I spent Tuesday with the wildlife team of an airfield operator. They need a small unmanned fixed-wing aeroplane that chases birds off runways with calls, ultrasound and flashing lights, and sends a forward camera picture to the pilot. Patrol crews fly it within sight. Their own workshop mends it, so parts that get knocked should come off and be sold singly. They expect to take 100 a year over all their airfields.

What they asked for:

- The deterrent and camera set weighs 0.45 kg with its housings and is always aboard.
- Electric drive at 14.8 V with 800 W in all. It must take the packs they already stock: 10 Ah, 142 × 49 × 60 mm, 0.9 kg. Crews change these in the field without tools.
- 25 minutes on a pack, cruising at about 16 m/s.
- Span no more than 2.4 m, and no more than 5.5 kg ready to fly.
- It travels in a patrol car with a 1.75 m load floor, and comes apart without tools to do so.
- It uses tarmac and mown grass. A level or nose-low touchdown at 1 m/s of sink must leave nothing bent, nor must a tuft that drags a wheel back with 100 N.
- A person outside must be able to stop the motors with a hand at least 300 mm from any propeller, while the flight electronics stay on.
- If the main pack cuts out in the air, the pilot needs five more minutes of control.
- It stands in full sun and dust, from −5 to 40 °C. They don't fly in rain.

They compare us with a contractor's yearly fee, so our build cost has to stay under €3,000 with electronics and one pack. How we make it, and who supplies us, is open.

## Design

**1. Weights and blows to design for**

I aim at 4.2 kg. A first tally of the pieces comes nearer 4.8 kg, plus about 0.15 kg of wiring, so I size flight loads at 5 kg, or 49 N. For touchdown I take 195 N on the main wheels, four times that weight, and 250 N on the nose wheel alone. The tuft gives 100 N aft at the nose axle. For flight I add a 3 g pull-up and a dive at 25 m/s.

**2. Two propellers on the wings, a free nose**

One 800 W motor in the nose is simpler. For the same disc area it needs a 359 mm propeller (254 × √2), right where the camera, pitot tube and battery hatch want to be. Two 400 W motors at X ±292 leave the nose free. At 14.8 V each takes 27 A, so both take 800 W.

The 800 rpm/V winding gives 0.0119 N·m/A, or 0.32 N·m at 27 A. The 254 mm propeller needs 0.30 N·m. Each pulls 16 N, so thrust is 32/49 = 0.65 of the weight. No gearbox is needed, and the motor's two ball bearings carry the propeller. Inner blade tips pass about 68 mm from the pod.

**3. A wing that fits the car**

A one-piece wing of 2,134 mm cannot lie on a 1.75 m floor, so it splits at the pod. A 16 × 14 carbon tube, 1,000 long, joins the halves. At 3 g each outer wing lifts about 64 N, 450 mm from the root plate: 29 N·m over 166 mm³ is 173 MPa, against roughly 500 MPa for carbon tube. A 10 × 8 tube behind it stops twisting. One nylon thumb screw holds each wing, and a plug with 40 A contacts carries its leads.

**4. Foam skins, wood where loads enter**

Hand-laid glass shells need moulds too, and hours of labour on every aircraft. Moulded bead foam needs tooling but little labour, and the workshop can glue it. Wings and tailplane are hollow, closed from below by panels. Laser-cut plywood formers, trays and keels take gear, battery and wing loads into the pod.

**5. A tailplane above the propeller wash**

A low tailplane of 275 mm half span would have its outer 110 mm behind the propeller discs, which begin 165 mm out. Each throttle change would then disturb the trim. I put it on top of the fin at Z 233; the discs end at Z 133. The price is a fin that carries it, so an 8 mm carbon spar runs up the fin into a printed saddle. One 20 × 18 carbon boom joins tail and pod.

**6. Legs that spring**

Two separate main legs would put their bending into plywood. One bow of 4 mm 7075-T6 passes it from leg to leg. At the central window 28 mm of width is left: 97.5 N × 190 mm / 75 mm³ = 248 MPa, about half of yield. At 3 mm it would be 441 MPa, with almost no margin.

The nose leg is the same sheet, 20 wide: 250 N × 70 mm / 53 mm³ = 328 MPa at the edge of its pad.

**7. Nose steering**

An 8 mm kingpin turns in a milled block on the leg. The axle lies 9 mm ahead of it, so the wheel does not centre itself and the servo must hold it. At 30° of lock the tuft turns the fork with 100 N × 4.5 mm = 0.45 N·m. The servo's 0.39 N·m, times 18/15, gives 0.47. Friction can use up that 4%, so a stronger servo must be fitted before release.

The fork is 2 mm C45. Its 15 mm neck sees 100 N × 56 mm / 10 mm³ = 560 MPa, which would bend unhardened sheet, so it must be tempered to 45 HRC, which the model doesn't specify yet.

**8. One linkage for four surfaces**

The ailerons are the hardest to move. Full dynamic pressure at 25 m/s, 383 Pa, on 0.017 m² at half chord is 0.18 N·m. A 0.27 N·m servo with a 15 mm arm and a 24 mm horn gives 0.43. Elevator and rudder need less and share the same servo, horn, clevises and rod, so the workshop stocks one set.

**9. Power that can be cut by hand**

The motor current passes a red loop plug in the left wall, about 345 mm behind the blades. The electronics are fed ahead of it and stay alive. A 0.3 Ah, 11.1 V backup pack is to take over the controls through a diode, not yet in the model. Its 3.3 Wh lasts five minutes at 40 W.

**10. Sounders and leads**

The loudspeaker sits inside the chin behind a printed horn. Ultrasonic emitters look out from a rear dome and from a hanger under each wing. Wing leads lie in moulded channels, and tail leads run through the boom and hollow fin. Two hoses join the pitot tube to its sensor. The hatch leads have slack, so a hatch lifts before it is unplugged.

**Making, at 100 a year**

- Foam shells and control surfaces: steam-moulded, with 2° of draft on the wings' bays and blunt 3.2 mm trailing edges that fill.
- Frame: laser-cut plywood, 3 and 6 mm, with tabs and slots that locate it for glue.
- Fittings and housings: printed ASA, which stands sunlight. Seventeen injection moulds at €3,000 would add €510 to each of a year's aircraft, a sixth of the cost aim.
- Bow, nose leg, fork, motor mounts: laser-cut sheet, bent where needed. The 7075 bends at R24, six thicknesses.
- Steering block: milled 6061-T6. Axles and kingpin: turned. Pushrods: threaded stainless wire. Circuit boards: FR4.
- Bought: motors, controllers, propellers, servos, wheels, carbon tube, horns, hinges, avionics, plugs and fasteners.

**Assembly and repair**

1. Glue up the plywood frame, set it in the left pod half with the loudspeaker, and close the right half.
2. Add the nose plate, boards, arming socket, probe, horn and dome.
3. Bolt on the main and nose gear, and link the steering servo.
4. Build the tail on its boom, push it into the pod's clamp and tighten one bolt.
5. Build each wing, slide the left one in with the joiners and the right one onto them, and tighten each wing's thumb screw and plug from inside.
6. Strap in the packs and close the magnetic hatches. Fit the propellers, and the arming plug last.

Wings, gear, propellers, boards, dome, skid toe and the complete tail come off again, the power board once its four heavy leads are unsoldered. Each motor controller comes out with its own hatch. The frame is glued into the pod, and the boom into the tail; damage there means a new pod or tail.

Two screws hold the dome to its glued base, and its lead unplugs from the deterrent board. One cross bolt holds a printed toe on the tail skid's foot. With a glued dome and a one-piece skid, a cracked dome would mean cutting into the pod, and a worn toe a new tail.

**Check against the brief**

- Payload 0.45 kg: not shown. It is built in; its bought units make 141 g, and housings and deterrent board must be weighed.
- Calls, ultrasound, lights and picture: to be tested. Few birds hear 25 kHz, so the team must be asked its purpose.
- 14.8 V, 800 W: met, 2 × 27 A × 14.8 V = 799 W.
- Stocked pack, changed without tools: met in size, with hatch magnets, straps and a pull-apart plug. Whether their packs carry its AS150U half must be asked.
- 25 minutes at 16 m/s: to be tested. Using 80% of 148 Wh allows 284 W on average.
- Span 2.4 m: met, 2,134 mm over the strobes.
- 5.5 kg: met on estimate, at about 4.95 kg by the tally with wiring. The 4.2 kg aim is missed on that tally. To be weighed.
- 1.75 m floor, no tools: met. The longest piece is the left wing with its joiner left in, 1,567 mm; the pod with tail is 1,452 mm.
- Tarmac and mown grass: to be tested; the blades stand 84 mm clear.
- Touchdown at 1 m/s: to be tested. Bow and nose leg stay below yield at the loads taken; axles, fork and plywood still need a drop test. At 250 N the nose leg absorbs under 1 J of the 2.5 J, so its true load must be worked out first, and the leg softened if needed.
- 100 N tuft: to be tested. I estimate a local peak of 1,080 MPa in the fork's neck and first yield near 120 N once hardened, so the margin is thin and a wider neck must be worked out. The main legs and their axles need the same test.
- Motor stop at 300 mm: met, about 345 mm.
- Five minutes of control: to be tested with all servos working; near 40 W, converter losses call for a larger pack.
- Sun, dust and temperature: to be tested; the printed fittings are ASA for the sun.
- Knocked parts sold singly: missed in part. Wings, gear, propellers, tail, dome and skid toe come off, but the pitot tube, chin horn, hangers and wing-tip lights are glued. Before release, these must be held by screws that the workshop can reach from outside; what those screws grip behind the foam is still to be worked out, and will add a little weight. The model does not yet have these screws. The skid's shank is shut in the fin and boom, so a blow that breaks it above the toe still means a new tail. The dome's base stands out of the pod and is glued into it, so a blow that breaks the base still means cutting it out of the foam. Shank and base both need screwed joints before release.
- €3,000: not costed; a priced parts list must settle it. Printing, plywood and the shared servo set serve it; eighteen foam moulds, spread over 100 aircraft a year, weigh against it.

Other trade-offs: the tail skid touches at 9.3° nose up and the aircraft stands at 7°, so it must land nearly flat. The balance point is estimated at a third of the mean chord, the rear end of the usual range, and must be checked before flight. The loudspeaker's full output is still to be proved.

design.py (build123d, millimetres) builds the pieces and their assembly, and ends with product, the parts list, where each made piece names the folder of its shop programs. Its other words: bodies: what moves as one, the first standing still; joins: how the copies of a body hold; joints: a tree, each at 0 in the pose drawn; loops: pins that close a linkage; rolls: how it runs on the floor; cables: drawn only; order: each copy with the way it comes from, and how far; show: about six seconds of the product at work; along: threaded on before the wire is fixed; yearly: how many are made in a year; spec: the ratings, loads, sizes and flows of such a product; drives: what moves each axis; tools: tool points with their payload. Part 1 of 4:

FILE: design.py
"""Bird-deterrent drone: a twin-motor foam aeroplane with a loudspeaker, ultrasonic emitters, strobes and a camera.

Aircraft axes: X to the left wing, Y aft from the wing root's leading edge, Z up from the boom's axis.
Pieces that come in pairs are drawn for the left side.
"""

import math
from functools import cache

from build123d import *


SPAN = 2134
GROUND_ANGLE = 7  # nose up, standing on its wheels
SIDES = (1, -1)  # left, right
DRAFT = 2
PLAY = 0.1  # glue line round what sits in foam
LEAD_IN = 0.5  # chamfer on tube ends and bores
PLY, THICK_PLY = 3, 6
M3_CLEAR, M4_CLEAR, M3_INSERT, M4_INSERT = 3.4, 4.5, 4, 5
TAPPING_PILOT, SERVO_PILOT, M4_CORE, TAP_ROOM = 2.3, 1.6, 3.3, 1.5
BLIND_NUTS = {3: (9, 4.2, 2.8), 4: (12, 5.4, 5.5)}  # thread: flange, barrel, barrel's length
MAGNET, DISC_MAGNET = (20, 5, 3), (6, 3)

# Pod: y, half width, bottom, top
POD_ROWS = [(-264, 9, -17, 1), (-260, 20, -28, 11), (-251, 34, -43, 23), (-235, 50, -59, 36), (-210, 66, -71, 48), (-175, 79, -80, 59),
            (-120, 91, -88, 67), (-40, 99, -94, 74), (60, 101, -94, 77), (150, 99, -87, 76), (250, 88, -72, 69), (340, 68, -53, 54),
            (410, 50, -40, 38), (460, 37, -30, 29), (480, 28, -24, 23), (488, 18, -17, 17)]
POD_SECTION = [(0, 1), (0.85, 0.985), (1.175, 0.6), (1.175, -0.6), (0.85, -0.985), (0, -1)]  # poles, in half widths and half heights
POD_WALL, POD_THINNING = 8.5, [(-280, 0), (50, 0), (130, 2), (490, 2)]  # the wall is thinner behind the main former: y, less
ROOM_FRONT, ROOM_REAR = -242, 458
CEILING = [(-280, 44), (20, 44), (40, 47), (200, 47), (315, 30), (345, 30), (395, 26), (434, 26), (444, 22), (470, 22)]  # y, z
NOSE_SILL, DECK_SILL = 10, 51
NOSE_SEAM = [(-272, 58), (-198, NOSE_SILL), (-88, NOSE_SILL), (-48, DECK_SILL), (-48, 110), (-272, 110)]
DECK_FRONT, DECK_SHOULDER, DECK_REAR, DECK_HALF = -178, -50, 14, 67
DECK_OPENING = [(14, -168), (40, -135), (52, -80), (52, 0)]  # x, y
DECK_VENT_AT, DECK_VENT = (-21, -86), (5, 12)  # a foam wall stays between it and the camera's seat
HATCH_PLAN = [(30, 48), (58, 95), (58, 230), (46, 330), (36, 342)]
HATCH_OPENING = [(25, 62), (49, 100), (49, 228), (39, 328)]
HATCH_SILL = [(40, 56), (200, 56), (315, 39), (350, 39)]
HATCH_PROUD, SEAM_GAP = 2, 0.4
CROSS_MAGNETS = [(7, DECK_SILL), (55, HATCH_SILL[0][1]), (335, HATCH_SILL[-1][1])]  # y, z
SIDE_MAGNET_X, SIDE_MAGNET_Y = 76, -145
PEGS, PEG_D, PEG_LENGTH = [(31, 62), (366, 37)], 10, 6
PROBE_Z, PROBE_D, PROBE_TIP, PROBE_FOOT_Y, PROBE_FOOT_LENGTH = -5, 4, -302, -254, 19
PROBE_COLLAR = (6.4, 2)  # bears on the foot, so that a knock cannot drive the tube in
INLET_Z, INLET_D = -27, 14
OUTLET = (14, 270, 310)  # half width, from y, to y
POWER_PLUG, POWER_NOSE, LEAD_PITCH = (28, 15, 22), 10, 12  # AS150U: the body of each half, how far one enters the other, its leads
ARMING_X, ARMING_Y, ARMING_Z = 58, 305, -5  # in the left wall behind the wing, 360 behind the propellers
ARMING_LOOP = (20, 5)  # finger hole, wire

# Plywood frame
MAIN_FORMER_Y, REAR_FORMER_Y, BOOM_FORMER_Y, TAIL_FORMER_Y = 44, 193, 335, 455
FORMER_COVER = 5.5  # foam left outside a former
TRAY_Z = -36  # top face
BATTERY, BATTERY_FRONT, STRAP_Y, STRAP = (49, 142, 60), -226, (-192, -124), (20, 1.2)
BATTERY_TRAY = [(37, BATTERY_FRONT), (70, -170), (70, -130), (56, -110), (56, MAIN_FORMER_Y)]
TRAY_WINDOW, TRAY_WINDOWS_Y = (24, 32), (-158, -94, -52, -6)
BATTERY_STOP, STOP_WINDOW_AT, STOP_WINDOW = [(33, 24), (46, 8), (48, -21), (33, -45)], (32, -10), (34, 12)  # x, z
AVIONICS_HALF, TAB, TENON = 76, 20, 10
BATTERY_TAB_X, AVIONICS_TAB_X = 24, 56
ROOT_PLATE_X, ROOT_PLATE_Z = 83, (-8, 30)
KEEL_X, KEEL_FRONT, KEEL_END, KEEL_FOOT, KEEL_TABS_Y, KEEL_TENONS_Y = 19, -150, 8, (-104, -38), (-90, 0), (-92, -50)
KEEL_MORTISE = 4.4  # the laser's narrowest in thick plywood; the tenons lie on the outer cheeks and epoxy fills the rest
BEARER_X, BEARER_END_Z, BEARER_TENON_Z, BEARER_TENON_PITCH = 57, -56, -49, 32
BOARD_T, SPACER, SPACER_D, SPACER_BORE = 1.6, 5, 6, 3.2
POWER_BOARD, POWER_BOARD_Y, POWER_HOLES = (96, 88), -24, [(43.5, -39.5), (43.5, 15.5)]  # screws and sockets lie under the deck's opening
DETERRENT_BOARD, DETERRENT_BOARD_Y, DETERRENT_HOLES = (96, 64), 96, [(36, -6), (43.5, 27.5)]  # and these under the top hatch
POWER_PLUGS = {"backup": (32, -38), "left motor": (34, -2), "right motor": (-34, -2), "servo": (-27, 14), "autopilot": (0, 14), "payload": (27, 14)}
PACK_EYES, ARMING_EYES, LEAD_EYE = [(-25, -33), (-37, -33)], [(3, -36), (3, -24)], 4.5  # the 8 AWG leads are soldered in from below
POLE_PITCH = 7.2  # XT60
DETERRENT_PLUGS = {"speaker": (-33, 26), "autopilot": (-20, 26), "camera": (-6, 26), "video": (7, 26), "dome": (18, 26), "supply": (30, 26),
                   "left wing": (42, 11), "right wing": (-42, 11)}
AUTOPILOT, AUTOPILOT_Y, DAMPER_T = (39, 54, 17), 158, 5
MODEM, MODEM_AT = (26, 46, 10), (-44, -150)
PACK_SOCKET_AT = (-42, -95, -45)  # upright in the tray
BACKUP, BACKUP_AT, BACKUP_STRAP = (17, 47, 17), (40, -98), (10, 1.2)
AIRSPEED, AIRSPEED_AT = (16, 22, 10), (46, -144)

# Wing: x, leading edge, trailing edge, height of the chord, thickness
CHORD_Z, ROOT_X, RIB_WIDTH = 6, 105, 17
WING_X, TIP_X = ROOT_X + RIB_WIDTH, 1060
WING_ROWS = [(WING_X, 1, 268, CHORD_Z, 34), (330, 5, 256, CHORD_Z, 32), (600, 11, 241, CHORD_Z, 28), (780, 19, 229, CHORD_Z, 25), (830, 27, 225, 7, 24),
             (880, 40, 219, 12, 21), (960, 69, 208, 22, 17), (1025, 99, 199, 32, 13), (1050, 117, 195, 36, 11), (TIP_X, 136, 191, 37, 9)]
FOIL = [(0, 0), (0.003, 1), (0.16, 1.27), (0.6, 1.02)]  # poles, in chords and in heights above the chord
UPPER_SHARE, TRAILING_EDGE = 0.7, 3.2  # a blunt edge fills with foam
STUB_ROWS = [(70, -8, 286, CHORD_Z, 46), (ROOT_X, -1, 272, CHORD_Z, 38)]
RIB_ROW, RIB_WALL = (-1, 272, CHORD_Z, 38), 1.6
RIB_WINDOWS = [((39, 12), 42, 18), ((209, 8), 36, 8)]
WING_SKIN, TAIL_SKIN = 3.9, 3.2  # over the bays
BAYS = [(130, 238), (346, 440), (446, 540), (546, 592), (706, 792)]
FRONT_BAY, REAR_BAY, SERVO_SPAN = (34, 61), (89, 158), (598, 700)  # over the servo's span there is only a front bay
PANEL_FRONT, PANEL_REAR, PANEL_ROOT_REAR, PANEL_END = 27, 166, 216, 800
MAIN_SPAR, REAR_SPAR = (75, 12), (178, 10.5)  # y, z
MAIN_JOINER, REAR_JOINER = (16, 14, 1000), (10, 8, 480)  # outside, bore, length
MAIN_SLEEVE, REAR_SLEEVE, OUTER_SPAR = (18, 16.2, 455), (12, 10.2, 135.5), (16, 14, 270)
OUTER_SPAR_X = MAIN_JOINER[2] / 2 + 0.5
PLUG_Y, PLUG_Z = 116, 12
PLUG_FLANGE, PLUG_PITCH, PLUG_BODY, PLUG_NOSE, PLUG_POST = (53, 12.5, 1), 47, (41, 10.4), (39, 7.7, 6), (5, 7)  # D-sub 17W2, shell B of IEC 60807
SOCKET_HOOD, SOCKET_WAY, JACK_LENGTH = 32, (56, 16), 37  # the socket hangs on its lead and touches only the plug
LOCK_Y = 158
COMPASS, COMPASS_AT = (20, 20, 6), (850, 142, 4)  # under the left wing, far from magnets and motor leads
LEAD_WAY, TIP_GROOVE = (143, 157), (152, 157)
NAV_LIGHT_AT, NAV_LIGHT = (1042, 115, 35), (9, 22)
STROBE_Y, STROBE_Z, STROBE = 178, 39, (SPAN / 2 - TIP_X, 52, 9)
HANGER_AT, HANGER_PAD, HANGER_DIP, HANGER_TOE = (618, 142, 1.5), (36, 3), 45, 41
# the hanger's parts, seen from the side: how wide, and corners along its slope and across it
HANGER_ARM = (10, [(6, 6), (-5, -5), (13, -23), (20, -20), (72, -20), (72, -10), (22, -10), (15, -3)])
HANGER_BRACE = (6, [(2, 2), (-3, -3), (24, -11), (24, -4), (45, -4), (45, -11), (56, -11), (56, -4), (72, -4), (72, 0), (56, 0), (53, 3), (6, 0)])
HANGER_STEP = (14, [(62, -23), (72, -23), (72, -12), (62, -12)])
HANGER_HEAD, HANGER_NOSE = (20, 24, -11, 70, 82), (19, 84, 93)  # head: wide, high, its middle, from, to; nose: diameter, its mouth above and below
EMITTER_AT, HANGER_WAY, TIE_AT, TIE = (77, -9), 5, 78, (2.5, 1, 22, 15)  # tie: wide, thick, its tail's length and lean
EMITTER = (16, 10)  # 25 kHz ultrasonic transducer

# Nacelle and drive
MOTOR_X, MOUTH_Y, MOUTH_D, COWL_HALF = 292, -38, 50, 50
NACELLE = [(28.5, MOUTH_Y), (34, -29), (40, -6), (43, 35), (40, 90), (31, 140), (17, 185), (3, 210)]  # radius, y
FIREWALL_Y, FIREWALL_D, FIREWALL_BORE, FIREWALL_VENT = 2, 62, 32, (48, 12)
MOUNT_T, MOUNT_PCD, MOTOR_HOLES = 2, 43, (19, 25)  # 35 mm outrunner base: M3 at 19 and 25
MOTOR_D, MOTOR_LENGTH, SHAFT_D, SHAFT_END = 35, 36, 5, 51
ESC, ESC_Y, ESC_FLOOR = (26, 52, 10), 54, -22
ESC_PHASES, ESC_POLES = (-6, 0, 6), (-6, 6)  # 3.5 mm bullet sockets
NACELLE_BAY = (34, (122, 158), 14)  # wide, from and to y, deep
ESC_HATCH_HALF, ESC_HATCH_Y, ESC_MAGNET_X, NACELLE_OUTLET = 26, (24, 96), 20, (20, 116)  # outlet: wide, to y
COLLET_Y, COLLET_CONE, COLLET_D, COLLET_NECK, COLLET_LENGTH = -39, (11, 7), 8, 15, 39
COLLET_BORE, COLLET_SLIT, STUD_D = 13, (0.8, 11), 6
DOME_NUT_DEPTH = 10  # DIN 986 M6: the stud passes the locking ring and ends in the cap
DRIVER_D, DRIVER_FROM, DRIVER_TO = 18, 2, 16
PROP_D, PROP_PITCH, PROP_HUB, PROP_ANGLES = 254, 152, (20, 12), (14, 2)
BLADE = [(7, 10, 7, 0), (22, 17, 5, 0), (40, 24, 3.6, 0), (60, 26, 2.8, 0), (85, 22, 2.1, 0), (108, 16, 1.5, 1), (121, 10, 1.1, 3), (PROP_D / 2, 4, 0.8, 6)]  # radius, chord, thickness, sweep

# Boom and tail
BOOM_D, BOOM_BORE, BOOM_FRONT, BOOM_REAR = 20, 18, 312, 972
BOOM_KEY, BOOM_SHOULDER, BOOM_GRIP = (3, 5), 2, 0.4  # key in a notch at each end: wide, long; the pod's foam is tight on the tube
CLAMP_SCREW_X, CLAMP_FLANGE, CLAMP_WALL, CLAMP_SLIT = 25, 3, 2.5, 1.5
PINCH_AT, PINCH_LENGTH = (14.5, 321, 7), 16  # under the head of the screw across the slit
COLLAR_Y, COLLAR_D, FAIRING_Y, SOCKET_D = 868, 36, 905, 23
FAIRING = [(19, FAIRING_Y), (22, 935), (22, 1010), (19, 1075), (12, 1102)]  # radius, y
FAIRING_ROOMS = [(35, 926, 947), (35, BOOM_REAR, 1043)]  # diameter, from y, to y
RISER_Y = (1004, 1024)  # the leads go up into the fin
FIN_TOP, RUDDER_Y, RUDDER_Z = 222, 1105, (16, 215)
FIN_ROWS = [(8, 909, 1147, 0, 36), (24, 918, 1147, 0, 27), (45, 931, 1147, 0, 23), (130, 966, 1148, 0, 21), (FIN_TOP, 1002, 1148, 0, 18)]
FIN_SPAR_Y, FIN_SPAR_RAKE, FIN_SPAR, FIN_SPAR_FROM = 955, 17, (8, 6, 222), 13
SKID_T, SKID_FOOT = 3, [(1048, -13), (1060, -27), (1069, -27), (1066, -13)]
SKID_TOE, SKID_TOE_WIDTH, TOE_SCREW_AT = [(1055, -21.5), (1062, -30), (1070, -30), (1069, -21.5)], 7, (1063.5, -24)  # the toe straddles the foot; screw: y, z
SKID_TONGUE = (20, 17.6)  # the skid's shank reaches into the boom: long, high
TAIL_Z, ELEVATOR_Y, ELEVATOR_HALF = 233, 1112, 240
TAIL_ROWS = [(0, 1000, 1150, TAIL_Z, 16), (100, 1007, 1149, TAIL_Z, 15), (200, 1026, 1147, TAIL_Z, 12.5), (255, 1050, 1144, TAIL_Z, 9.5), (275, 1085, 1138, TAIL_Z, 7)]
TAIL_PANEL = [(100, 1016), (210, 1037), (210, 1084)]
TAIL_BAYS = [(44, 110), (114, 205), (-110, -54), (-205, -114)]
TAIL_SPAR_AT, TAIL_SPAR = (1091, 232.5), (5, 4, 400)
SADDLE_TOP, SADDLE_REAR, TAIL_SCREWS_Y = 227, 1100, (1036, 1081)
SADDLE_ARM, SADDLE_ARM_Y, SADDLE_SCREW_X = (72, 18), 1025, 29  # across the fin, under the tailplane
TAIL_PLATE = [(40, 1016), (40, 1034), (9, 1034), (9, 1082), (40, 1082), (40, 1096)]
TAIL_LEAD_Y, TAIL_LEAD_WAY = 1069, (9, 12)  # passes a servo plug of 7.9 x 2.7 beside another lead
TAIL_BOX, TAIL_BOX_Y, TAIL_BOX_Z, TAIL_BOX_HUMP = (42, 72, 28), 1059, 239.4, (16, 24, 9)
TAIL_SEAT_Z = TAIL_BOX_Z + 0.4  # the box squeezes the foam before its posts meet the tail plate
RECEIVER, RECEIVER_Y = (30, 22, 8), 1052
WHIP_X, WHIP_Y, WHIP_LEANS, WHIP_LENGTH = 7, 1089, (44, -15), 165  # two aerials at different angles, so that one always has the signal
WHIP_D, WHIP_SLEEVE, WHIP_BEAD = 1, (3, 6), (2.2, 5)

# Control surfaces and linkages: one servo, horn and pushrod serve all four
AILERON_Y, AILERON_Z, AILERON_X = 185, 8, (470, 800)
HINGE_GAP, HINGE_BEVEL, END_GAP = 0.8, 20, 1
HINGE, HINGE_HOLE = (5, 16, 2.5, 3), 2.6  # barbed hinge point: knuckle's width, each leg's length and diameter, knuckle's diameter
SERVO_AHEAD, SERVO_OUT, ARM_R, HORN_R = 66, 3, 15, 24
ARM_T, ARM_PLANE, PIN_HOLE = 1.8, 6, 2.1
FLIGHT_SERVO, STEERING_SERVO = (12, 29.8, 26.6, 5), (17.8, 33, 27.5, 7)  # width, length, height under the boss, lug
LUG_Z = (-8, -6)
SERVO_PLUG, SERVO_PLUG_X = (15, 5, 9), 20  # in a notch behind each flight servo
ROD_CENTRES = math.hypot(SERVO_AHEAD, HORN_R - ARM_R - SERVO_OUT)
ROD_D, ROD_LENGTH, ROD_THREAD = 2, 46, 9
CLEVIS = (6, 6, 15)  # across the pin, high, from pin to end
HORN_ROOT = (18, 4, 24, 2)  # wide, from y, to y, thick
HORN_GRIP, HORN_SCREW_X, HORN_BOSS = 4, 5.5, 4.5  # foam between the horn and its backing plate
# hinge frame at the horn (X along the hinge, Y aft, -Z the horn's side), the side on which the servo lies, hinges along X, travel
SURFACES = {"left aileron": (Plane((665, AILERON_Y, AILERON_Z), (1, 0, 0), (0, 0, 1)), 1, (-165, -30, 105), 20),
            "right aileron": (Plane((-665, AILERON_Y, AILERON_Z), (1, 0, 0), (0, 0, 1)), -1, (165, 30, -105), 20),
            "elevator": (Plane((-45, ELEVATOR_Y, TAIL_Z), (1, 0, 0), (0, 0, 1)), 1, (-155, -25, 115, 245), 20),
            "rudder": (Plane((0, RUDDER_Y, 94), (0, 0, -1), (1, 0, 0)), 1, (-95, -25, 55), 25)}

# Main gear
MAIN_AXLE_Y, MAIN_AXLE_Z, MAIN_WHEEL = 153, -149, (60, 22)
BOW_T, BOW_BEND_R, LEG_ROOT_WIDTH, LEG_FOOT_WIDTH = 4, 24, 44, 22  # 7075-T6 bends cold at six thicknesses
GEAR_PLATE_Z, GEAR_PLATE, GEAR_BOLT_PITCH, BOW_WINDOW = -70, (120, 54), (96, 24), (64, 16)
LEG_SHOULDER_X, LEG_KNEE = 88, (221, -124)
LEG_WINDOWS = [(38, 44, 18), (97, 40, 10)]  # middle from the shoulder, long, wide
AXLE_D, JOURNAL_D, AXLE_SHOULDER, AXLE_STUD, AXLE_JOURNAL = 4, 3.95, (8, 3), 11, 31
WHEEL_FLOAT, WHEEL_COLLAR, AXLE_GROOVE = 0.3, (10, 5), (3.2, 3.15)  # groove for the collar's screw: diameter, wide
COLLAR_Z = AXLE_SHOULDER[1] + MAIN_WHEEL[1] + 2 * (WHEEL_FLOAT + 1)
DATUM_HEIGHT = MAIN_WHEEL[0] / 2 + MAIN_AXLE_Y * math.sin(math.radians(GROUND_ANGLE)) - MAIN_AXLE_Z * math.cos(math.radians(GROUND_ANGLE))

# Nose gear
NOSE_WHEEL, NOSE_AXLE_Y = (45, 18), -165
NOSE_AXLE_Z = (NOSE_WHEEL[0] / 2 - DATUM_HEIGHT + NOSE_AXLE_Y * math.sin(math.radians(GROUND_ANGLE))) / math.cos(math.radians(GROUND_ANGLE))
NOSE_PLATE_Z, NOSE_PLATE_X, NOSE_PLATE_Y, NOSE_BOLTS_Y, NOSE_PAD_Z = -90, (-28, 50), (-114, -28), (-62, -37), -77
LEG_T, LEG_BEND_R = BOW_T, BOW_BEND_R  # a spring from the bow's sheet
NOSE_LEG_WIDTH, NOSE_LEG_REAR, NOSE_LEG_KNEE, NOSE_LEG_RAKE, NOSE_LEG_LENGTH = 20, -29, -106, 40, 54.5
NOSE_LEG_Z, LEG_PAD_FRONT = NOSE_PLATE_Z - THICK_PLY, -95  # the leg lies on a pad
BLOCK_FROM, BLOCK_SCREW_AT, BLOCK_THREAD = 40, (4.5, 48), 7.5  # along the leg from its knee; its screws: x, along the leg, and their threads' depth
KINGPIN_Y, BLOCK_TOP, BLOCK_BOTTOM, BLOCK_WIDTH = -156, -114, -138.5, NOSE_LEG_WIDTH
BLOCK_CROWN, BLOCK_NOSE, BLOCK_FOOT, BLOCK_CORNER = (-149, -163), (-170, -123), (-163.5, -149.5), 4.5  # crown and foot from y to y; the nose's y and z; the radius at the heel
KINGPIN_D, KINGPIN_JOURNAL, KINGPIN_HEAD, KINGPIN_SLOT, KINGPIN_THREAD = 8, 7.95, (12, 3), (1.5, 1.2), (4, 10)
KINGPIN_SPOT, THRUST_WASHER, END_FLOAT = 12.5, (14, 8.2, 0.5), 0.2
FORK_T, FORK_BEND_R, FORK_WIDTH, FORK_RAKE, FORK_TAB = 2, 3, 25, 51, (7, 7.5)  # tab: behind and ahead of the kingpin
FORK_TOP = BLOCK_BOTTOM - THRUST_WASHER[2]
FORK_WEB, FORK_FLANGE_FROM, FORK_CHEEK_FROM, FORK_EYE, FORK_SLOT = 53, 5, 22, 10, (9, 39, 7)  # slot: from, to, wide
FORK_RELIEF, TILLER_ROOT = 3, 2  # inside radii where the cheeks and the steering arm leave the tab
TILLER_R, TILLER_WIDTH, STEER_TRAVEL = 18, 6, 30  # the fork's steering arm, left of the block
STEER_Z = NOSE_PLATE_Z + LUG_Z[0] - ARM_PLANE
STEER_SERVO_AT = (TILLER_R + ARM_R, KINGPIN_Y + ROD_CENTRES, STEER_Z + ARM_PLANE)
LINK_BALL, BALL_LINK = (5.5, 3, 7), (8, 2.6, 18)  # ball: diameter, its spigots', length over them; link: its eye's diameter and width, from ball to end
NOSE_AXLE_HEAD, NOSE_AXLE_THREAD = (8, 2), 7

# Equipment on the outside
CHIN_Y, CHIN_Z, CHIN_PITCH, CHIN_D, CHIN_RIM, CHIN_CROWN = -213, -78, 13, 74, 1.6, 4  # the disc follows the chin's slope
CHIN_THROAT, CHIN_HEIGHT, CHIN_GRILLE = (22, 19), 14, (5, 6.5)  # throat: outside, bore; grille: its holes and their pitch
SPEAKER, SPEAKER_AFT, SPEAKER_SEAT, SPEAKER_LEDGE, SPEAKER_PAD = (50, 18), 12, 16, 3, (-160, -58)  # inside the pod; the pad ends at y, z
CAMERA_Y, CAMERA_SEAT, CAMERA_BASE, CAMERA_Z, CAMERA = -128, 58, (52, 84, 18), 93, (22, 46, 20)
GPS_Y, GPS_SEAT, GPS = -20, 71, (42, 9)
PYLON_Y, PYLON_SEAT, PYLON_HEIGHT, PYLON_FOOT, PYLON_TOP, PYLON_LEAN = 161, 74, 66, (24, 80), (19, 48), 9
PYLON_WINDOW, VIDEO_Y, STUB_Y, LINK_AERIAL_Y = (26, 29, 32), 171, 163, 183  # window: long, high, height of its middle
PYLON_FLARE = [(0, 5), (3, 5), (4.5, 2), (7.5, -0.5)]  # the foot blends into the hatch: height, how far it stands out
COVER_X, COVER_Z, COVER_SEAT_X, COVER_SCREWS = -5.5, 8, -9, [(-24, 12.5), (-10, 53)]  # the pylon's right side comes off; screws: y, z from its foot
BACKING_PITCH, BACKING_PLATE, HATCH_ROOF = 62, (22, 76), 69
DOME_Y, DOME_SEAT, DOME_BASE, DOME_D, DOME_HEIGHT, DOME_AIM, DOME_EMITTER_Z = 410, 31, (47, 22), 44, 45, 45, 18
SHELL = 1.2  # printed housings
GEAR_HOLES = [(x * GEAR_BOLT_PITCH[0] / 2, y * GEAR_BOLT_PITCH[1] / 2) for x in SIDES for y in SIDES]


# ---------------------------------------------------------------- shapes that recur

def sin(angle):
    return math.sin(math.radians(angle))


def cos(angle):
    return math.cos(math.radians(angle))


def tan(angle):
    return math.tan(math.radians(angle))


UP = (Align.CENTER, Align.CENTER, Align.MIN)
DOWN = (Align.CENTER, Align.CENTER, Align.MAX)
FAR = 150


def block(xs, ys, zs):
    """A box between pairs of limits."""
    (x0, x1), (y0, y1), (z0, z1) = sorted(xs), sorted(ys), sorted(zs)
    return Solid.make_box(x1 - x0, y1 - y0, z1 - z0, Plane((x0, y0, z0)))


def about(middle, size):
    return middle - size / 2, middle + size / 2


def pin(d, start, end):
    """A cylinder between two points."""
    run = Vector(end) - Vector(start)
    return Solid.make_cylinder(d / 2, run.length, Plane(start, z_dir=run))


def lead_in(d, mouth, inward, size=LEAD_IN):
    """The chamfer at the mouth of a bore."""
    return Solid.make_cone(d / 2 + size, d / 2 - size, 2 * size, Plane(mouth, z_dir=inward))


def both_sides(half):
    """A plan outline from its left half."""
    return [*half, *[(-x, y) for x, y in reversed(half)]]


def side_prism(outline, xs=(-FAR, FAR)):
    """A prism across the aircraft, from an outline in y and z."""
    return Solid.extrude(Face(Wire.make_polygon([(xs[0], y, z) for y, z in outline])), (xs[1] - xs[0], 0, 0))


def plan_prism(outline, zs, grow=0, corner=0):
    """An upright prism, from an outline in x and y."""
    with BuildPart() as prism:
        with BuildSketch(Plane.XY.offset(zs[0])) as plan:
            Polygon(*outline, align=None)
            if grow:
                offset(amount=grow, kind=Kind.INTERSECTION)
            if corner:
                fillet(plan.vertices(), corner + grow)
        extrude(amount=zs[1] - zs[0], dir=(0, 0, 1))
    return prism.part


def well(xs, ys, zs, corner=4):
    """A moulded pocket with round corners, which narrows by the draft from the first z to the second."""
    with BuildPart() as pocket:
        for z, less in ((zs[0], 0), (zs[1], 2 * abs(zs[1] - zs[0]) * tan(DRAFT))):
            with BuildSketch(Plane((sum(xs) / 2, sum(ys) / 2, z))):
                RectangleRounded(xs[1] - xs[0] - less, ys[1] - ys[0] - less, corner)
        loft(ruled=True)
    return pocket.part


def faired(rows, count):
    """Rows at even steps, on curves that pass through the given ones and never overshoot them."""
    steps = [math.dist(a[:4], b[:4]) for a, b in zip(rows, rows[1:])]
    rates = [[(v - u) / h for u, v in zip(a, b)] for a, b, h in zip(rows, rows[1:], steps)]
    slopes = [rates[0], *([2 * p * q / (p + q) if p * q > 0 else 0 for p, q in zip(a, b)] for a, b in zip(rates, rates[1:])), rates[-1]]
    out = []
    for i in range(count):
        s, k = i * sum(steps) / (count - 1), 0
        while k < len(steps) - 1 and s > steps[k]:
            s, k = s - steps[k], k + 1
        t, h = s / steps[k], steps[k]
        out.append([(1 + 2 * t) * (1 - t) ** 2 * a + t * (1 - t) ** 2 * h * p + t * t * (3 - 2 * t) * b + t * t * (t - 1) * h * q
                    for a, b, p, q in zip(rows[k], rows[k + 1], slopes[k], slopes[k + 1])])
    return out


def row_at(rows, station):
    """The row that lies between the given ones at a station."""
    a, b = next((a, b) for a, b in zip(rows, rows[1:]) if a[0] <= station <= b[0])
    return [u + (v - u) * (station - a[0]) / (b[0] - a[0]) for u, v in zip(a, b)]


def foil_side(x, front, rear, z, height):
    """One surface of an aerofoil; height is negative below the chord."""
    return Edge.make_bezier(*[(x, front + (rear - front) * u, z + height * v) for u, v in FOIL], (x, rear, z + math.copysign(TRAILING_EDGE / 2, height)))


def foil(x, front, rear, z, thickness, upper=UPPER_SHARE):
    above, below = foil_side(x, front, rear, z, thickness * upper), foil_side(x, front, rear, z, thickness * (upper - 1))
    return Wire([above, below, Edge.make_line(above @ 1, below @ 1)])


def inside_foils(rows, stations, upper, part, skin):
    """The room that lies a skin inside both surfaces of a wing, over a part of its chord."""
    sections = []
    for x in stations:
        _, front, rear, z, thickness = row_at(rows, x)
        above, below = [Pos(0, 0, -way * skin) * foil_side(x, front, rear, z, thickness * share).trim(*part) for way, share in ((1, upper), (-1, upper - 1))]
        sections.append(Wire([above, Edge.make_line(above @ 1, below @ 1), below, Edge.make_line(below @ 0, above @ 0)]))
    return Solid.make_loft(sections, ruled=True)


def turned(profile, arc=360):
    """A faired body about Y, from radii and stations; less than a full turn starts at the top and passes +X."""
    points = [(0, y, r) for r, y in profile]
    ends = [points[-1], (0, profile[-1][1], 0), (0, profile[0][1], 0), points[0]]
    return Solid.revolve(Face(Wire([Edge.make_spline([Vector(p) for p in points]), *Wire.make_polygon(ends, close=False).edges()])), arc, Axis.Y)


def right_hand(left):
    with BuildPart() as right:
        add(left.mirror(Plane.YZ))
    return right.part


def moulded(skin, hollows):
    """A foam piece: the skin that the cavity forms, less the hollows that the core forms."""
    with BuildPart() as piece:
        add(skin)
        add(hollows, mode=Mode.SUBTRACT)
    return piece.part


# ---------------------------------------------------------------- pod and hatches: moulded bead foam

def pod_side(y, half, bottom, top):
    return Edge.make_bezier(*[(half * u, y, (bottom + top) / 2 + (top - bottom) / 2 * v) for u, v in POD_SECTION])


@cache
def pod_rows(wall=0):
    """The pod's rows, or those of a surface that lies a wall inside it."""
    rows = faired(POD_ROWS, 60)
    if not wall:
        return rows
    thick = lambda y: wall - row_at(POD_THINNING, y)[1]
    inner = [[row[0], *(row[i] + way * thick(row[0]) * math.hypot(1, (b[i] - a[i]) / (b[0] - a[0])) for i, way in ((1, -1), (2, 1), (3, -1)))]
             for a, row, b in zip(rows, rows[1:], rows[2:])]
    return [row_at(inner, ROOM_FRONT), *[r for r in inner if ROOM_FRONT + 5 < r[0] < ROOM_REAR - 5], row_at(inner, ROOM_REAR)]


@cache
def pod_body(wall=0, whole=False):
    """The left half of the pod, or the whole of it."""
    sides = [pod_side(*row) for row in faired(pod_rows(wall), 14 if wall else 28)]
    return Solid.make_loft([Wire([side, side.mirror(Plane.YZ) if whole else Edge.make_line(side @ 1, side @ 0)]) for side in sides])


@cache
def pod_room():
    """The bay inside the pod, under its ceiling, with pads for the gear plates, the loudspeaker and the root plates"""
    with BuildPart() as room:
        add(pod_body(POD_WALL, whole=True))
        add(side_prism([*CEILING, (CEILING[-1][0], FAR), (CEILING[0][0], FAR)]), mode=Mode.SUBTRACT)
        add(block((-FAR, FAR), (ROOM_FRONT - 5, SPEAKER_PAD[0]), (-FAR, SPEAKER_PAD[1])), mode=Mode.SUBTRACT)
        add(block((-FAR, FAR), (NOSE_PLATE_Y[0] - 8, NOSE_PLATE_Y[1] + 8), (-FAR, NOSE_PAD_Z)), mode=Mode.SUBTRACT)
        add(block((-FAR, FAR), about(MAIN_AXLE_Y, GEAR_PLATE[1] + 12), (-FAR, GEAR_PLATE_Z + THICK_PLY)), mode=Mode.SUBTRACT)
        add(block((ROOT_PLATE_X, FAR), (MAIN_FORMER_Y + 1, REAR_FORMER_Y + 1), (ROOT_PLATE_Z[0] - 5, ROOT_PLATE_Z[1] + 5)), mode=Mode.SUBTRACT)
    return room.part


def deck_prism(grow=0):
    with BuildPart() as prism:
        with BuildSketch(Plane.XY.offset(DECK_SILL)):
            half, front, rear = DECK_HALF + grow, DECK_FRONT - grow, DECK_REAR + grow
            with BuildLine():
                Bezier((0, front), (half / 2, front), (half, DECK_SHOULDER - 75), (half, DECK_SHOULDER))
                FilletPolyline((half, DECK_SHOULDER), (half, rear), (0, rear), radius=15 + grow)
                mirror(about=Plane.YZ)
            make_face()
        extrude(amount=60, dir=(0, 0, 1))
    return prism.part


def deck_opening():
    return plan_prism(both_sides(DECK_OPENING), (NOSE_SILL + 5, DECK_SILL + 1), corner=8)


def under_hatch_sill():
    return side_prism([*HATCH_SILL, (HATCH_SILL[-1][0], -FAR), (HATCH_SILL[0][0], -FAR)])


def hatch_prism(grow=0):
    return plan_prism(both_sides(HATCH_PLAN), (20, 110), grow, corner=12).cut(under_hatch_sill())


def magnet_seat(y, z, way):
    """For a magnet across the centre line, above (1) or below (-1) a sill."""
    return block(about(0, MAGNET[0] + PLAY), about(y, MAGNET[1] + PLAY), (z - way, z + way * MAGNET[2]))


def side_magnet_seat(side, way):
    return block((side * 60, side * (SIDE_MAGNET_X + MAGNET[1] / 2)), about(SIDE_MAGNET_Y, MAGNET[0] + PLAY), (NOSE_SILL - way, NOSE_SILL + way * MAGNET[2]))


def former_outline(y):
    """Follows the pod's section, and reaches into a groove in the foam."""
    side, top = pod_side(*row_at(pod_rows(FORMER_COVER), y + PLY / 2)), row_at(CEILING, y)[1] + 2
    below = [p for p in (side @ (k / 100) for k in range(97)) if p.Z < top]
    corners = [below[round(k * (len(below) - 1) / 5)] for k in range(6)]
    return both_sides([(round(p.X), round(p.Z)) for p in corners])


def former_groove(y, outline):
    return Solid.extrude(Face(Wire.make_polygon([(x, y - PLAY, z) for x, z in outline])), (0, PLY + 2 * PLAY, 0))


def probe_foot_body(grow=0):
    """A hub with three legs, about the probe's axis; Z points forward."""
    with BuildPart() as foot:
        with BuildSketch():
            Circle(6 + grow)
            for angle in (0, 90, 180):
                Rectangle(25 + grow, 4 + 2 * grow, angle, align=(Align.MIN, Align.CENTER))
        extrude(amount=20)
    return foot.part


PROBE_FOOT = Plane((0, PROBE_FOOT_Y, PROBE_Z), (1, 0, 0), (0, -1, 0))
CHIN = Plane((0, CHIN_Y, CHIN_Z), (1, 0, 0), (0, sin(CHIN_PITCH), cos(CHIN_PITCH)))


def speaker_seat():
    """The horn's throat, the chamber before the loudspeaker's cone, and the seat of its rim"""
    throat, chamber, rim = CHIN_THROAT[0] / 2 + PLAY, SPEAKER[0] / 2 - SPEAKER_LEDGE, SPEAKER[0] / 2 + PLAY
    top = SPEAKER_SEAT + SPEAKER[1]
    seat = spun([(0, 0), (throat, 0), (throat, CHIN_HEIGHT), (chamber, CHIN_HEIGHT), (chamber, SPEAKER_SEAT), (rim, SPEAKER_SEAT), (rim, top), (0, top)])
    return CHIN.location * Pos(0, SPEAKER_AFT) * Rot(0, 0, 180) * seat


@cache
def pod_skin():
    with BuildPart() as skin:
        add(pod_body())
        add(Solid.make_loft([foil(*row) for row in STUB_ROWS], ruled=True))
    return skin.part


@cache
def pod_hollows():
    """What both halves have; all of it is open towards the centre line."""
    return [pod_room(), side_prism(NOSE_SEAM), deck_prism(SEAM_GAP), deck_opening(),
            hatch_prism(SEAM_GAP), plan_prism(both_sides(HATCH_OPENING), (20, 70), corner=8),
            *[magnet_seat(y, z, -1) for y, z in CROSS_MAGNETS], side_magnet_seat(1, -1),
            *[former_groove(y, former_outline(y)) for y in (MAIN_FORMER_Y, REAR_FORMER_Y, BOOM_FORMER_Y, TAIL_FORMER_Y)],
            former_groove(BATTERY_FRONT - PLY, both_sides(BATTERY_STOP)),
            plan_prism(both_sides(BATTERY_TRAY), (TRAY_Z - PLY, TRAY_Z), PLAY),
            block((0, ROOT_PLATE_X), (MAIN_FORMER_Y + PLY, REAR_FORMER_Y), (ROOT_PLATE_Z[0] - PLAY, ROOT_PLATE_Z[1] + PLAY)),
            *[pin(d + 2 * PLAY, (0, y, z), (FAR, y, z)) for d, (y, z) in ((MAIN_JOINER[0], MAIN_SPAR), (REAR_JOINER[0], REAR_SPAR), (M4_CLEAR, (LOCK_Y, PLUG_Z)))],
            block((0, FAR), about(PLUG_Y, SOCKET_WAY[0]), about(PLUG_Z, SOCKET_WAY[1])),
            block(about(0, GEAR_PLATE[0] + 2 * PLAY), about(MAIN_AXLE_Y, GEAR_PLATE[1] + 2 * PLAY), (GEAR_PLATE_Z, GEAR_PLATE_Z + THICK_PLY + 2)),
            block((-FAR, FAR), about(MAIN_AXLE_Y, LEG_ROOT_WIDTH + 1), (-FAR, GEAR_PLATE_Z)),
            block(about(0, 2 * (KEEL_X + PLAY) + PLY), (KEEL_FOOT[0] - PLAY, KEEL_FOOT[1] + PLAY), (NOSE_PLATE_Z, TRAY_Z - 10)),
            speaker_seat(),
            pin(PROBE_D + 2 * PLAY, (0, PROBE_TIP, PROBE_Z), (0, ROOM_FRONT + 5, PROBE_Z)), PROBE_FOOT * probe_foot_body(PLAY),
            pin(INLET_D, (0, PROBE_TIP, INLET_Z), (0, ROOM_FRONT + 10, INLET_Z)), well(about(0, 2 * OUTLET[0]), OUTLET[1:], (-90, -40), 8),
            pin(BOOM_D - BOOM_GRIP, (0, TAIL_FORMER_Y, 0), (0, POD_ROWS[-1][0] + 5, 0)), lead_in(BOOM_D, (0, POD_ROWS[-1][0] + 1, 0), (0, -1, 0), 2),
            pin(DOME_BASE[0] + 2 * PLAY, (0, DOME_Y, DOME_SEAT), (0, DOME_Y, 90)), pin(12, (0, DOME_Y, 15), (0, DOME_Y, 90))]


def nose_plate_seat(half_width):
    return block((-5, half_width + PLAY), (NOSE_PLATE_Y[0] - PLAY, NOSE_PLATE_Y[1] + PLAY), (-FAR, NOSE_PLATE_Z + THICK_PLY))


def left_pod_hollows():
    """The steering servo's well, the arming socket's window, and sockets for the other half's pegs"""
    return [nose_plate_seat(NOSE_PLATE_X[1]), block((-5, STEER_SERVO_AT[0] + 11), (STEER_SERVO_AT[1] - 11, STEER_SERVO_AT[1] + 32), (NOSE_PLATE_Z, TRAY_Z - 10)),
            block((0, FAR), about(ARMING_Y, POWER_PLUG[0] + PLAY), about(ARMING_Z, POWER_PLUG[1] + PLAY)),
            *[pin(PEG_D + 2 * PLAY, (-1, y, z), (PEG_LENGTH + 1, y, z)) for y, z in PEGS]]


def pod_pegs():
    return [Solid.make_cone(PEG_D / 2, PEG_D / 2 - 0.5, PEG_LENGTH, Plane((0, y, z), z_dir=(-1, 0, 0))) for y, z in PEGS]


@cache
def pod_shell():
    return moulded(pod_skin(), pod_hollows())


def arming_pad():
    """Thickens the wall round the arming socket"""
    ys = about(ARMING_Y, POWER_PLUG[0] + 12)
    return plan_prism([*[(row_at(POD_ROWS, y)[1] - 4, y) for y in ys], *[(ARMING_X + 3, y) for y in ys[::-1]]], about(ARMING_Z, POWER_PLUG[1] + 12))


def make_left_pod_half():
    with BuildPart() as half:
        add([pod_shell(), arming_pad()])
        add(left_pod_hollows(), mode=Mode.SUBTRACT)
    return half.part


def make_right_pod_half():
    with BuildPart() as half:
        add(pod_shell())
        add(nose_plate_seat(-NOSE_PLATE_X[0]), mode=Mode.SUBTRACT)
        add(pod_pegs())
    return right_hand(half.part)


def nose_hatch_prism():
    return side_prism([(y + SEAM_GAP / 2 * (1 if k < 2 else -1), z) for k, (y, z) in enumerate(NOSE_SEAM)])


def nose_hatch_skin():
    with BuildPart() as skin:
        add(pod_body(whole=True))
        add(nose_hatch_prism(), mode=Mode.INTERSECT)
        add(deck_prism(SEAM_GAP), mode=Mode.SUBTRACT)
    return skin.part


def nose_hatch_hollows():
    return [pod_room(), deck_opening(), *[side_magnet_seat(side, 1) for side in SIDES]]


def make_nose_hatch():
    return moulded(nose_hatch_skin(), nose_hatch_hollows())


def backing_holes(y, lead_y):
    """Two screws and a lead pass the foam above a backing plate."""
    return [*[pin(M3_CLEAR, (0, y + end * BACKING_PITCH / 2, 40), (0, y + end * BACKING_PITCH / 2, 100)) for end in SIDES], pin(11, (0, lead_y, 40), (0, lead_y, 100))]


def deck_skin():
    with BuildPart() as skin:
        add(pod_body(whole=True))
        add(deck_prism(), mode=Mode.INTERSECT)
        with BuildSketch(Plane((0, CAMERA_Y, CAMERA_SEAT))):
            Ellipse(CAMERA_BASE[0] / 2 + PLAY, CAMERA_BASE[1] / 2 + PLAY)
        with BuildSketch(Plane((0, GPS_Y, GPS_SEAT))):
            RectangleRounded(GPS[0] + 2 * PLAY, GPS[0] + 2 * PLAY, 5)
        extrude(amount=30, mode=Mode.SUBTRACT)
    return skin.part


def deck_hollows():
    return [well((-40, 40), (-76, -3), (DECK_SILL - 1, DECK_SILL + 11)), pin(8, (0, GPS_Y, 40), (0, GPS_Y, 100)),
            well(*[about(*pair) for pair in zip(DECK_VENT_AT, DECK_VENT)], (DECK_SILL - 1, DECK_SILL + 22), 1.5),
            *backing_holes(CAMERA_Y, CAMERA_Y + 19), magnet_seat(*CROSS_MAGNETS[0], 1)]


def make_deck():
    return moulded(deck_skin(), deck_hollows())


def top_hatch_skin():
    with BuildPart() as skin:
        add(Pos(0, 0, HATCH_PROUD) * pod_body(whole=True))
        add(hatch_prism(), mode=Mode.INTERSECT)
        with BuildSketch(Plane((0, PYLON_Y, PYLON_SEAT))):
            SlotOverall(*[size + 2 * (PYLON_FLARE[0][1] + PLAY) for size in PYLON_FOOT[::-1]], 90)
        extrude(amount=30, mode=Mode.SUBTRACT)
    return skin.part


def top_hatch_hollows():
    vault = Pos(0, 0, HATCH_PROUD + 2) * pod_body(POD_WALL, whole=True) & plan_prism(both_sides(HATCH_OPENING), (20, 90), -2, corner=8)
    pad = (about(0, BACKING_PLATE[0] + 6), about(PYLON_Y, BACKING_PLATE[1] + 10))
    return [vault.cut(block(*pad, (HATCH_ROOF, 90))), block(*pad, (40, HATCH_ROOF)),
            *backing_holes(PYLON_Y, PYLON_Y + 15), *[magnet_seat(y, z, 1) for y, z in CROSS_MAGNETS[1:]]]


def make_top_hatch():
    return moulded(top_hatch_skin(), top_hatch_hollows())


# ---------------------------------------------------------------- seats at a hinge line, in its own frame

HORN_SCREWS = [(side * HORN_SCREW_X, (HORN_ROOT[1] + HORN_ROOT[2]) / 2) for side in SIDES]
SERVO_REAR, SERVO_FLOOR = FLIGHT_SERVO[1] - FLIGHT_SERVO[0] / 2 - SERVO_AHEAD, FLIGHT_SERVO[0] / 2 - SERVO_OUT


def hinge_seats(stations):
    """Notches for the knuckles."""
    width, _, _, knuckle = HINGE
    return [block(about(x, width + 2 * PLAY), about(0, 2 * (knuckle + PLAY)), (-20, 20)) for x in stations]


def hinge_bores(name, way):
    """Mouth and end of the holes for the hinges' legs, behind (1) or ahead of (-1) the hinge line."""
    (frame, _, stations, _), (_, leg, _, knuckle) = SURFACES[name], HINGE
    return [[frame.from_local_coords((x, way * y, 0)) for y in (knuckle, leg + 0.5)] for x in stations]


def hinge_holes(name, way):
    return [pin(HINGE_HOLE, *ends) for ends in hinge_bores(name, way)]


def servo_seats(hand):
    width, length, height, lug = FLIGHT_SERVO
    front, depth = -SERVO_AHEAD - width / 2, (-25, SERVO_FLOOR)
    return [block((hand * ARM_PLANE, hand * (ARM_PLANE + height + PLAY)), (front - PLAY, front + length + PLAY), depth),
            block([hand * (ARM_PLANE - z + way * PLAY) for z, way in zip(LUG_Z, SIDES)], (front - lug - PLAY, front + length + lug + PLAY), depth),
            block((hand * (ARM_PLANE - LUG_Z[0]), hand * (SERVO_PLUG_X + SERVO_PLUG[0] + 3)), (front + length - PLAY, front + length + lug + PLAY), depth),
            block((-4 * hand, hand * ARM_PLANE), about(-SERVO_AHEAD, 26), depth)]


def horn_seat(way):
    """For the horn (-1) or for its backing plate (1)."""
    return block(about(0, HORN_ROOT[0] + 2 * PLAY), (-1, HORN_ROOT[2] + PLAY), (way * HORN_GRIP / 2, way * 20))


def behind_hinge(xs, bevelled):
    """The room of a control surface: with its bevelled nose, or as it is cut out of what carries it."""
    nose, back = TRAILING_EDGE / 2, HINGE_GAP + 25 * tan(HINGE_BEVEL)
    if bevelled:
        return side_prism([(HINGE_GAP, -nose), (back, -nose - 25), (FAR, -nose - 25), (FAR, nose + 25), (back, nose + 25), (HINGE_GAP, nose)], xs)
    return block(xs, (-HINGE_GAP, FAR), (-30, 30))


def fixed_seats(name):
    frame, hand, stations, _ = SURFACES[name]
    return [frame * seat for seat in (*hinge_seats(stations), *servo_seats(hand))]


def moving_seats(name):
    frame, _, stations, _ = SURFACES[name]
    bosses = [pin(HORN_BOSS + 2 * PLAY, (x, y, -20), (x, y, HORN_GRIP)) for x, y in HORN_SCREWS]
    return [frame * seat for seat in (*hinge_seats(stations), horn_seat(-1), *bosses)]


def surface_skin(name, body):
    return body.cut(SURFACES[name][0] * horn_seat(1))


def control_surface(name, skin):
    return moulded(skin, [*moving_seats(name), *hinge_holes(name, 1)])


# ---------------------------------------------------------------- wings: a moulded shell, closed from below by a panel

AILERON_LINE = Pos(0, AILERON_Y, AILERON_Z)
MOTOR_AXIS = Pos(MOTOR_X, 0, CHORD_Z)


@cache
def wing_rows():
    return faired(WING_ROWS, 26)


@cache
def wing_body():
    return Solid.make_loft([foil(*row) for row in wing_rows()])


@cache
def wing_skin():
    with BuildPart() as skin:
        add(wing_body())
        add(MOTOR_AXIS * Rot(0, 170, 0) * turned(NACELLE))
    return skin.part


@cache
def wing_bays():
    """Lightening bays between the ribs, above (1) and below (-1) the chord"""
    room = inside_foils(wing_rows(), (WING_X, 330, 600, 700, 760, PANEL_END), UPPER_SHARE, (0.07, 0.8), WING_SKIN)
    plans = [*[(xs, ys) for xs in BAYS for ys in (FRONT_BAY, REAR_BAY)], (SERVO_SPAN, FRONT_BAY)]
    return {way: [room & well(xs, ys, (CHORD_Z - way, CHORD_Z + way * 30)) for xs, ys in plans] for way in SIDES}


def panel_prism(grow=0):
    inner, outer = about(MOTOR_X, 2 * COWL_HALF)
    return plan_prism([(WING_X - 5, PANEL_FRONT), (inner, PANEL_FRONT), (inner, MOUTH_Y - 10), (outer, MOUTH_Y - 10), (outer, PANEL_FRONT), (PANEL_END, PANEL_FRONT),
                       (PANEL_END, PANEL_REAR), (outer, PANEL_REAR), (outer, PANEL_ROOT_REAR), (WING_X - 5, PANEL_ROOT_REAR)], (-60, CHORD_Z), grow, corner=3)

def spar_runs():
    """Diameter, from x, to x, and place of each tube in a wing."""
    return [(MAIN_SLEEVE[0], ROOT_X, ROOT_X + MAIN_SLEEVE[2], MAIN_SPAR), (OUTER_SPAR[0], ROOT_X, OUTER_SPAR_X + OUTER_SPAR[2] + PLAY, MAIN_SPAR),
            (REAR_SLEEVE[0], ROOT_X, ROOT_X + REAR_SLEEVE[2], REAR_SPAR)]


def spar_groove(d, start, end, place, drop=20):
    """Round at the top, and open downwards."""
    with BuildPart() as groove:
        with BuildSketch(Plane((start, place[0], place[1] - drop / 2), (0, 1, 0), (1, 0, 0))):
            SlotCenterToCenter(drop, d + 2 * PLAY, 90)
        extrude(amount=end - start)
    return groove.part


def motor_bay():
    return [MOTOR_AXIS * pin(d, (0, start, 0), (0, end, 0)) for d, start, end in (
        (MOUTH_D, MOUTH_Y - 5, FIREWALL_Y), (FIREWALL_D + 2 * PLAY, FIREWALL_Y, FIREWALL_Y + PLY), (MOUTH_D + 4, FIREWALL_Y + PLY, FIREWALL_Y + 14))]


def nacelle_bay(way):
    """Lightens the nacelle's tail, above (1) or below (-1) the chord."""
    wide, ys, deep = NACELLE_BAY
    return well(about(MOTOR_X, wide), ys, (CHORD_Z - way, CHORD_Z + way * deep))


def hanger_way(zs):
    return well(about(HANGER_AT[0] + 3, 18), about(HANGER_AT[1] + 3, 16), zs)


@cache
def wing_hollows():
    tip = [(row[0], row[3] + row[4] / 6) for row in wing_rows() if row[0] > PANEL_END - 60]
    tip = [*tip, (TIP_X + 5, tip[-1][1]), (TIP_X + 5, -20), (tip[0][0], -20)]
    light_x, light_y, light_z = NAV_LIGHT_AT
    return [panel_prism(PLAY), *wing_bays()[1], *[spar_groove(*run) for run in spar_runs()], *motor_bay(), nacelle_bay(1),
            well(about(MOTOR_X, 44), (FIREWALL_Y + 8, FRONT_BAY[1]), (0, CHORD_Z + 26)),
            well((WING_X - 8, BAYS[1][0] + 10), about(PLUG_Y, PLUG_PITCH), (0, PLUG_Z + 6)), well((BAYS[1][0] + 10, PANEL_END - 10), LEAD_WAY, (0, CHORD_Z + 7), 2),
            Solid.extrude(Face(Wire.make_polygon([(x, TIP_GROOVE[0], z) for x, z in tip])), (0, TIP_GROOVE[1] - TIP_GROOVE[0], 0)),
            block(about(light_x, 4), (light_y, TIP_GROOVE[0] + 1), (0, light_z + 0.5)),
            plan_prism([(x, y) for x, ys in zip(about(light_x, NAV_LIGHT[0]), ((light_y + NAV_LIGHT[0] / 2, 90), (90, light_y + NAV_LIGHT[0] / 2))) for y in ys], (0, 60), corner=3),
            hanger_way((0, CHORD_Z + 7)), AILERON_LINE * behind_hinge(AILERON_X, False), *fixed_seats("left aileron")]


@cache
def wing_shell():
    return moulded(wing_skin(), [*wing_hollows(), *hinge_holes("left aileron", -1)])


def compass_seat():
    x, y, z = COMPASS_AT
    return block(about(x, COMPASS[0] + 2 * PLAY), about(y, COMPASS[1] + 2 * PLAY), (-10, z + COMPASS[2]))


def make_left_wing():
    return moulded(wing_shell(), compass_seat())


def make_right_wing():
    return right_hand(wing_shell())


def controller_hatch_prism(grow=0):
    return plan_prism(both_sides([(ESC_HATCH_HALF, y) for y in ESC_HATCH_Y]), (-60, ESC_FLOOR), grow, corner=14)


def disc_magnet_seats(way):
    """Above (1) or below (-1) the controller hatch's sills."""
    return [pin(DISC_MAGNET[0] + PLAY, (side * ESC_MAGNET_X, ESC_Y, ESC_FLOOR - way), (side * ESC_MAGNET_X, ESC_Y, ESC_FLOOR + way * DISC_MAGNET[1])) for side in SIDES]


def controller_hatch_skin():
    return Pos(0, 0, CHORD_Z) * turned(NACELLE) & controller_hatch_prism()


def make_controller_hatch():
    """Flush in the nacelle's belly; the speed controller comes out with it"""
    return moulded(controller_hatch_skin(), disc_magnet_seats(-1))


def wing_panel_skin():
    with BuildPart() as skin:
        add(wing_skin())
        add(panel_prism(), mode=Mode.INTERSECT)
        add(pin(HANGER_PAD[0] + 2 * PLAY, HANGER_AT, (*HANGER_AT[:2], -20)), mode=Mode.SUBTRACT)
        add([Pos(MOTOR_X, 0, 0) * seat for seat in (controller_hatch_prism(SEAM_GAP), *disc_magnet_seats(1))], mode=Mode.SUBTRACT)
    return skin.part


def wing_panel_hollows():
    """The speed controller lies in the cooling air, which leaves by a slot behind it"""
    frame, hand, _, _ = SURFACES["left aileron"]
    return [*wing_bays()[-1], *[pin(d + 2 * PLAY, (start, *place), (end, *place)) for d, start, end, place in spar_runs()], *motor_bay(), nacelle_bay(-1),
            well(about(MOTOR_X, ESC[0] + 5), (FIREWALL_Y + 6, NACELLE_OUTLET[1] + 2), (CHORD_Z + 1, ESC_FLOOR), 2),
            well(about(MOTOR_X, NACELLE_OUTLET[0]), (ESC_HATCH_Y[1] - 6, NACELLE_OUTLET[1]), (0, -50)),
            hanger_way((CHORD_Z + 1, -10)), *[frame * seat for seat in servo_seats(hand)]]


@cache
def make_left_wing_panel():
    return moulded(wing_panel_skin(), wing_panel_hollows())


def make_right_wing_panel():
    return right_hand(make_left_wing_panel())


def aileron_skin():
    return surface_skin("left aileron", wing_body() & (AILERON_LINE * behind_hinge((AILERON_X[0] + END_GAP, AILERON_X[1] - END_GAP), True)))


@cache
def make_left_aileron():
    return control_surface("left aileron", aileron_skin())


def make_right_aileron():
    return right_hand(make_left_aileron())


# ---------------------------------------------------------------- tail: moulded bead foam

ELEVATOR_LINE = Pos(0, ELEVATOR_Y, TAIL_Z)
UPRIGHT = Plane((0, 0, 0), (0, 0, 1), (-1, 0, 0))  # stands an aerofoil up as the fin
FIN_SPAR_AXIS = Plane((0, FIN_SPAR_Y, 0), (1, 0, 0), (0, sin(FIN_SPAR_RAKE), cos(FIN_SPAR_RAKE)))
SPAR_BOSS_D, SPAR_BOSS_TO, SADDLE_BOSS_FROM = 11.4, 28, 213
SADDLE_SCREWS = [(side * SADDLE_SCREW_X, SADDLE_ARM_Y) for side in SIDES]


def tail_rows():
    return faired([*[(-x, *rest) for x, *rest in TAIL_ROWS[:0:-1]], *TAIL_ROWS], 21)


@cache
def tail_body():
    return Solid.make_loft([foil(*row, 0.5) for row in tail_rows()])


def saddle_prism(bottom, top, grow=0):
    """The fin's tip section, carried upwards."""
    _, front, rear, _, thickness = FIN_ROWS[-1]
    section = UPRIGHT * Face(foil(bottom, front - grow, rear, 0, thickness + 2 * grow, 0.5))
    return Solid.extrude(section, (0, 0, top - bottom)) & block((-20, 20), (front - 10, SADDLE_REAR + grow), (bottom - 1, top + 1))


def tailplane_skin():
    with BuildPart() as skin:
        add(tail_body())
        with BuildSketch(Plane((0, TAIL_BOX_Y, TAIL_SEAT_Z))):
            RectangleRounded(TAIL_BOX[0] + 2 * PLAY, TAIL_BOX[1] + 2 * PLAY, 5)
        extrude(amount=10, mode=Mode.SUBTRACT)
    return skin.part


def tail_panel_prism(grow=0):
    return plan_prism(both_sides(TAIL_PANEL), (FIN_TOP, TAIL_Z), grow, corner=3)


def tail_lead_way(zs):
    return block(about(0, TAIL_LEAD_WAY[0]), about(TAIL_LEAD_Y, TAIL_LEAD_WAY[1]), zs)


def tail_plate_seat():
    return plan_prism(both_sides(TAIL_PLATE), (FIN_TOP, SADDLE_TOP + PLY), PLAY, corner=2)


@cache
def tail_seats():
    """What passes through both the tailplane and the panel under it"""
    room = inside_foils(tail_rows(), (-210, -100, 0, 100, 210), 0.5, (0.12, 0.6), TAIL_SKIN) & plan_prism(both_sides(TAIL_PANEL), (FIN_TOP, 250), -4, corner=8)
    return [*[room & block(xs, (1000, ELEVATOR_Y), (FIN_TOP, 250)) for xs in TAIL_BAYS], *fixed_seats("elevator"),
            *[pin(7 + 2 * PLAY, (0, y, FIN_TOP), (0, y, 250)) for y in TAIL_SCREWS_Y], tail_lead_way((FIN_TOP, 250)),
            block((-20, 0), about(TAIL_LEAD_Y, TAIL_LEAD_WAY[1]), (FIN_TOP, TAIL_Z + SERVO_FLOOR)),
            *[pin(BLIND_NUTS[3][0] + 1, (x, y, FIN_TOP), (x, y, TAIL_Z)) for x, y in SADDLE_SCREWS]]


def tailplane_hollows():
    return [ELEVATOR_LINE * behind_hinge(about(0, 2 * ELEVATOR_HALF), False), tail_panel_prism(PLAY), *tail_seats(), tail_plate_seat(),
            saddle_prism(FIN_TOP, SADDLE_TOP, 0.3), spar_groove(TAIL_SPAR[0], *about(0, TAIL_SPAR[2] + 2 * PLAY), TAIL_SPAR_AT)]


def make_tailplane():
    return moulded(tailplane_skin(), [*tailplane_hollows(), *hinge_holes("elevator", -1)])


def tailplane_panel_skin():
    with BuildPart() as skin:
        add(tail_body())
        add(tail_panel_prism(), mode=Mode.INTERSECT)
        add([saddle_prism(FIN_TOP, SADDLE_TOP, 0.3), tail_plate_seat()], mode=Mode.SUBTRACT)
    return skin.part


def make_tailplane_panel():
    return moulded(tailplane_panel_skin(), tail_seats())


def elevator_skin():
    return surface_skin("elevator", tail_body() & (ELEVATOR_LINE * behind_hinge(about(0, 2 * (ELEVATOR_HALF - END_GAP)), True)))


def make_elevator():
    return control_surface("elevator", elevator_skin())


def rudder_skin():
    fin = UPRIGHT * Solid.make_loft([foil(*row, 0.5) for row in faired(FIN_ROWS, 14)])
    frame = SURFACES["rudder"][0]
    return surface_skin("rudder", fin & (frame * behind_hinge([frame.origin.Z - z for z in RUDDER_Z[::-1]], True)))


def make_rudder():
    return control_surface("rudder", rudder_skin())
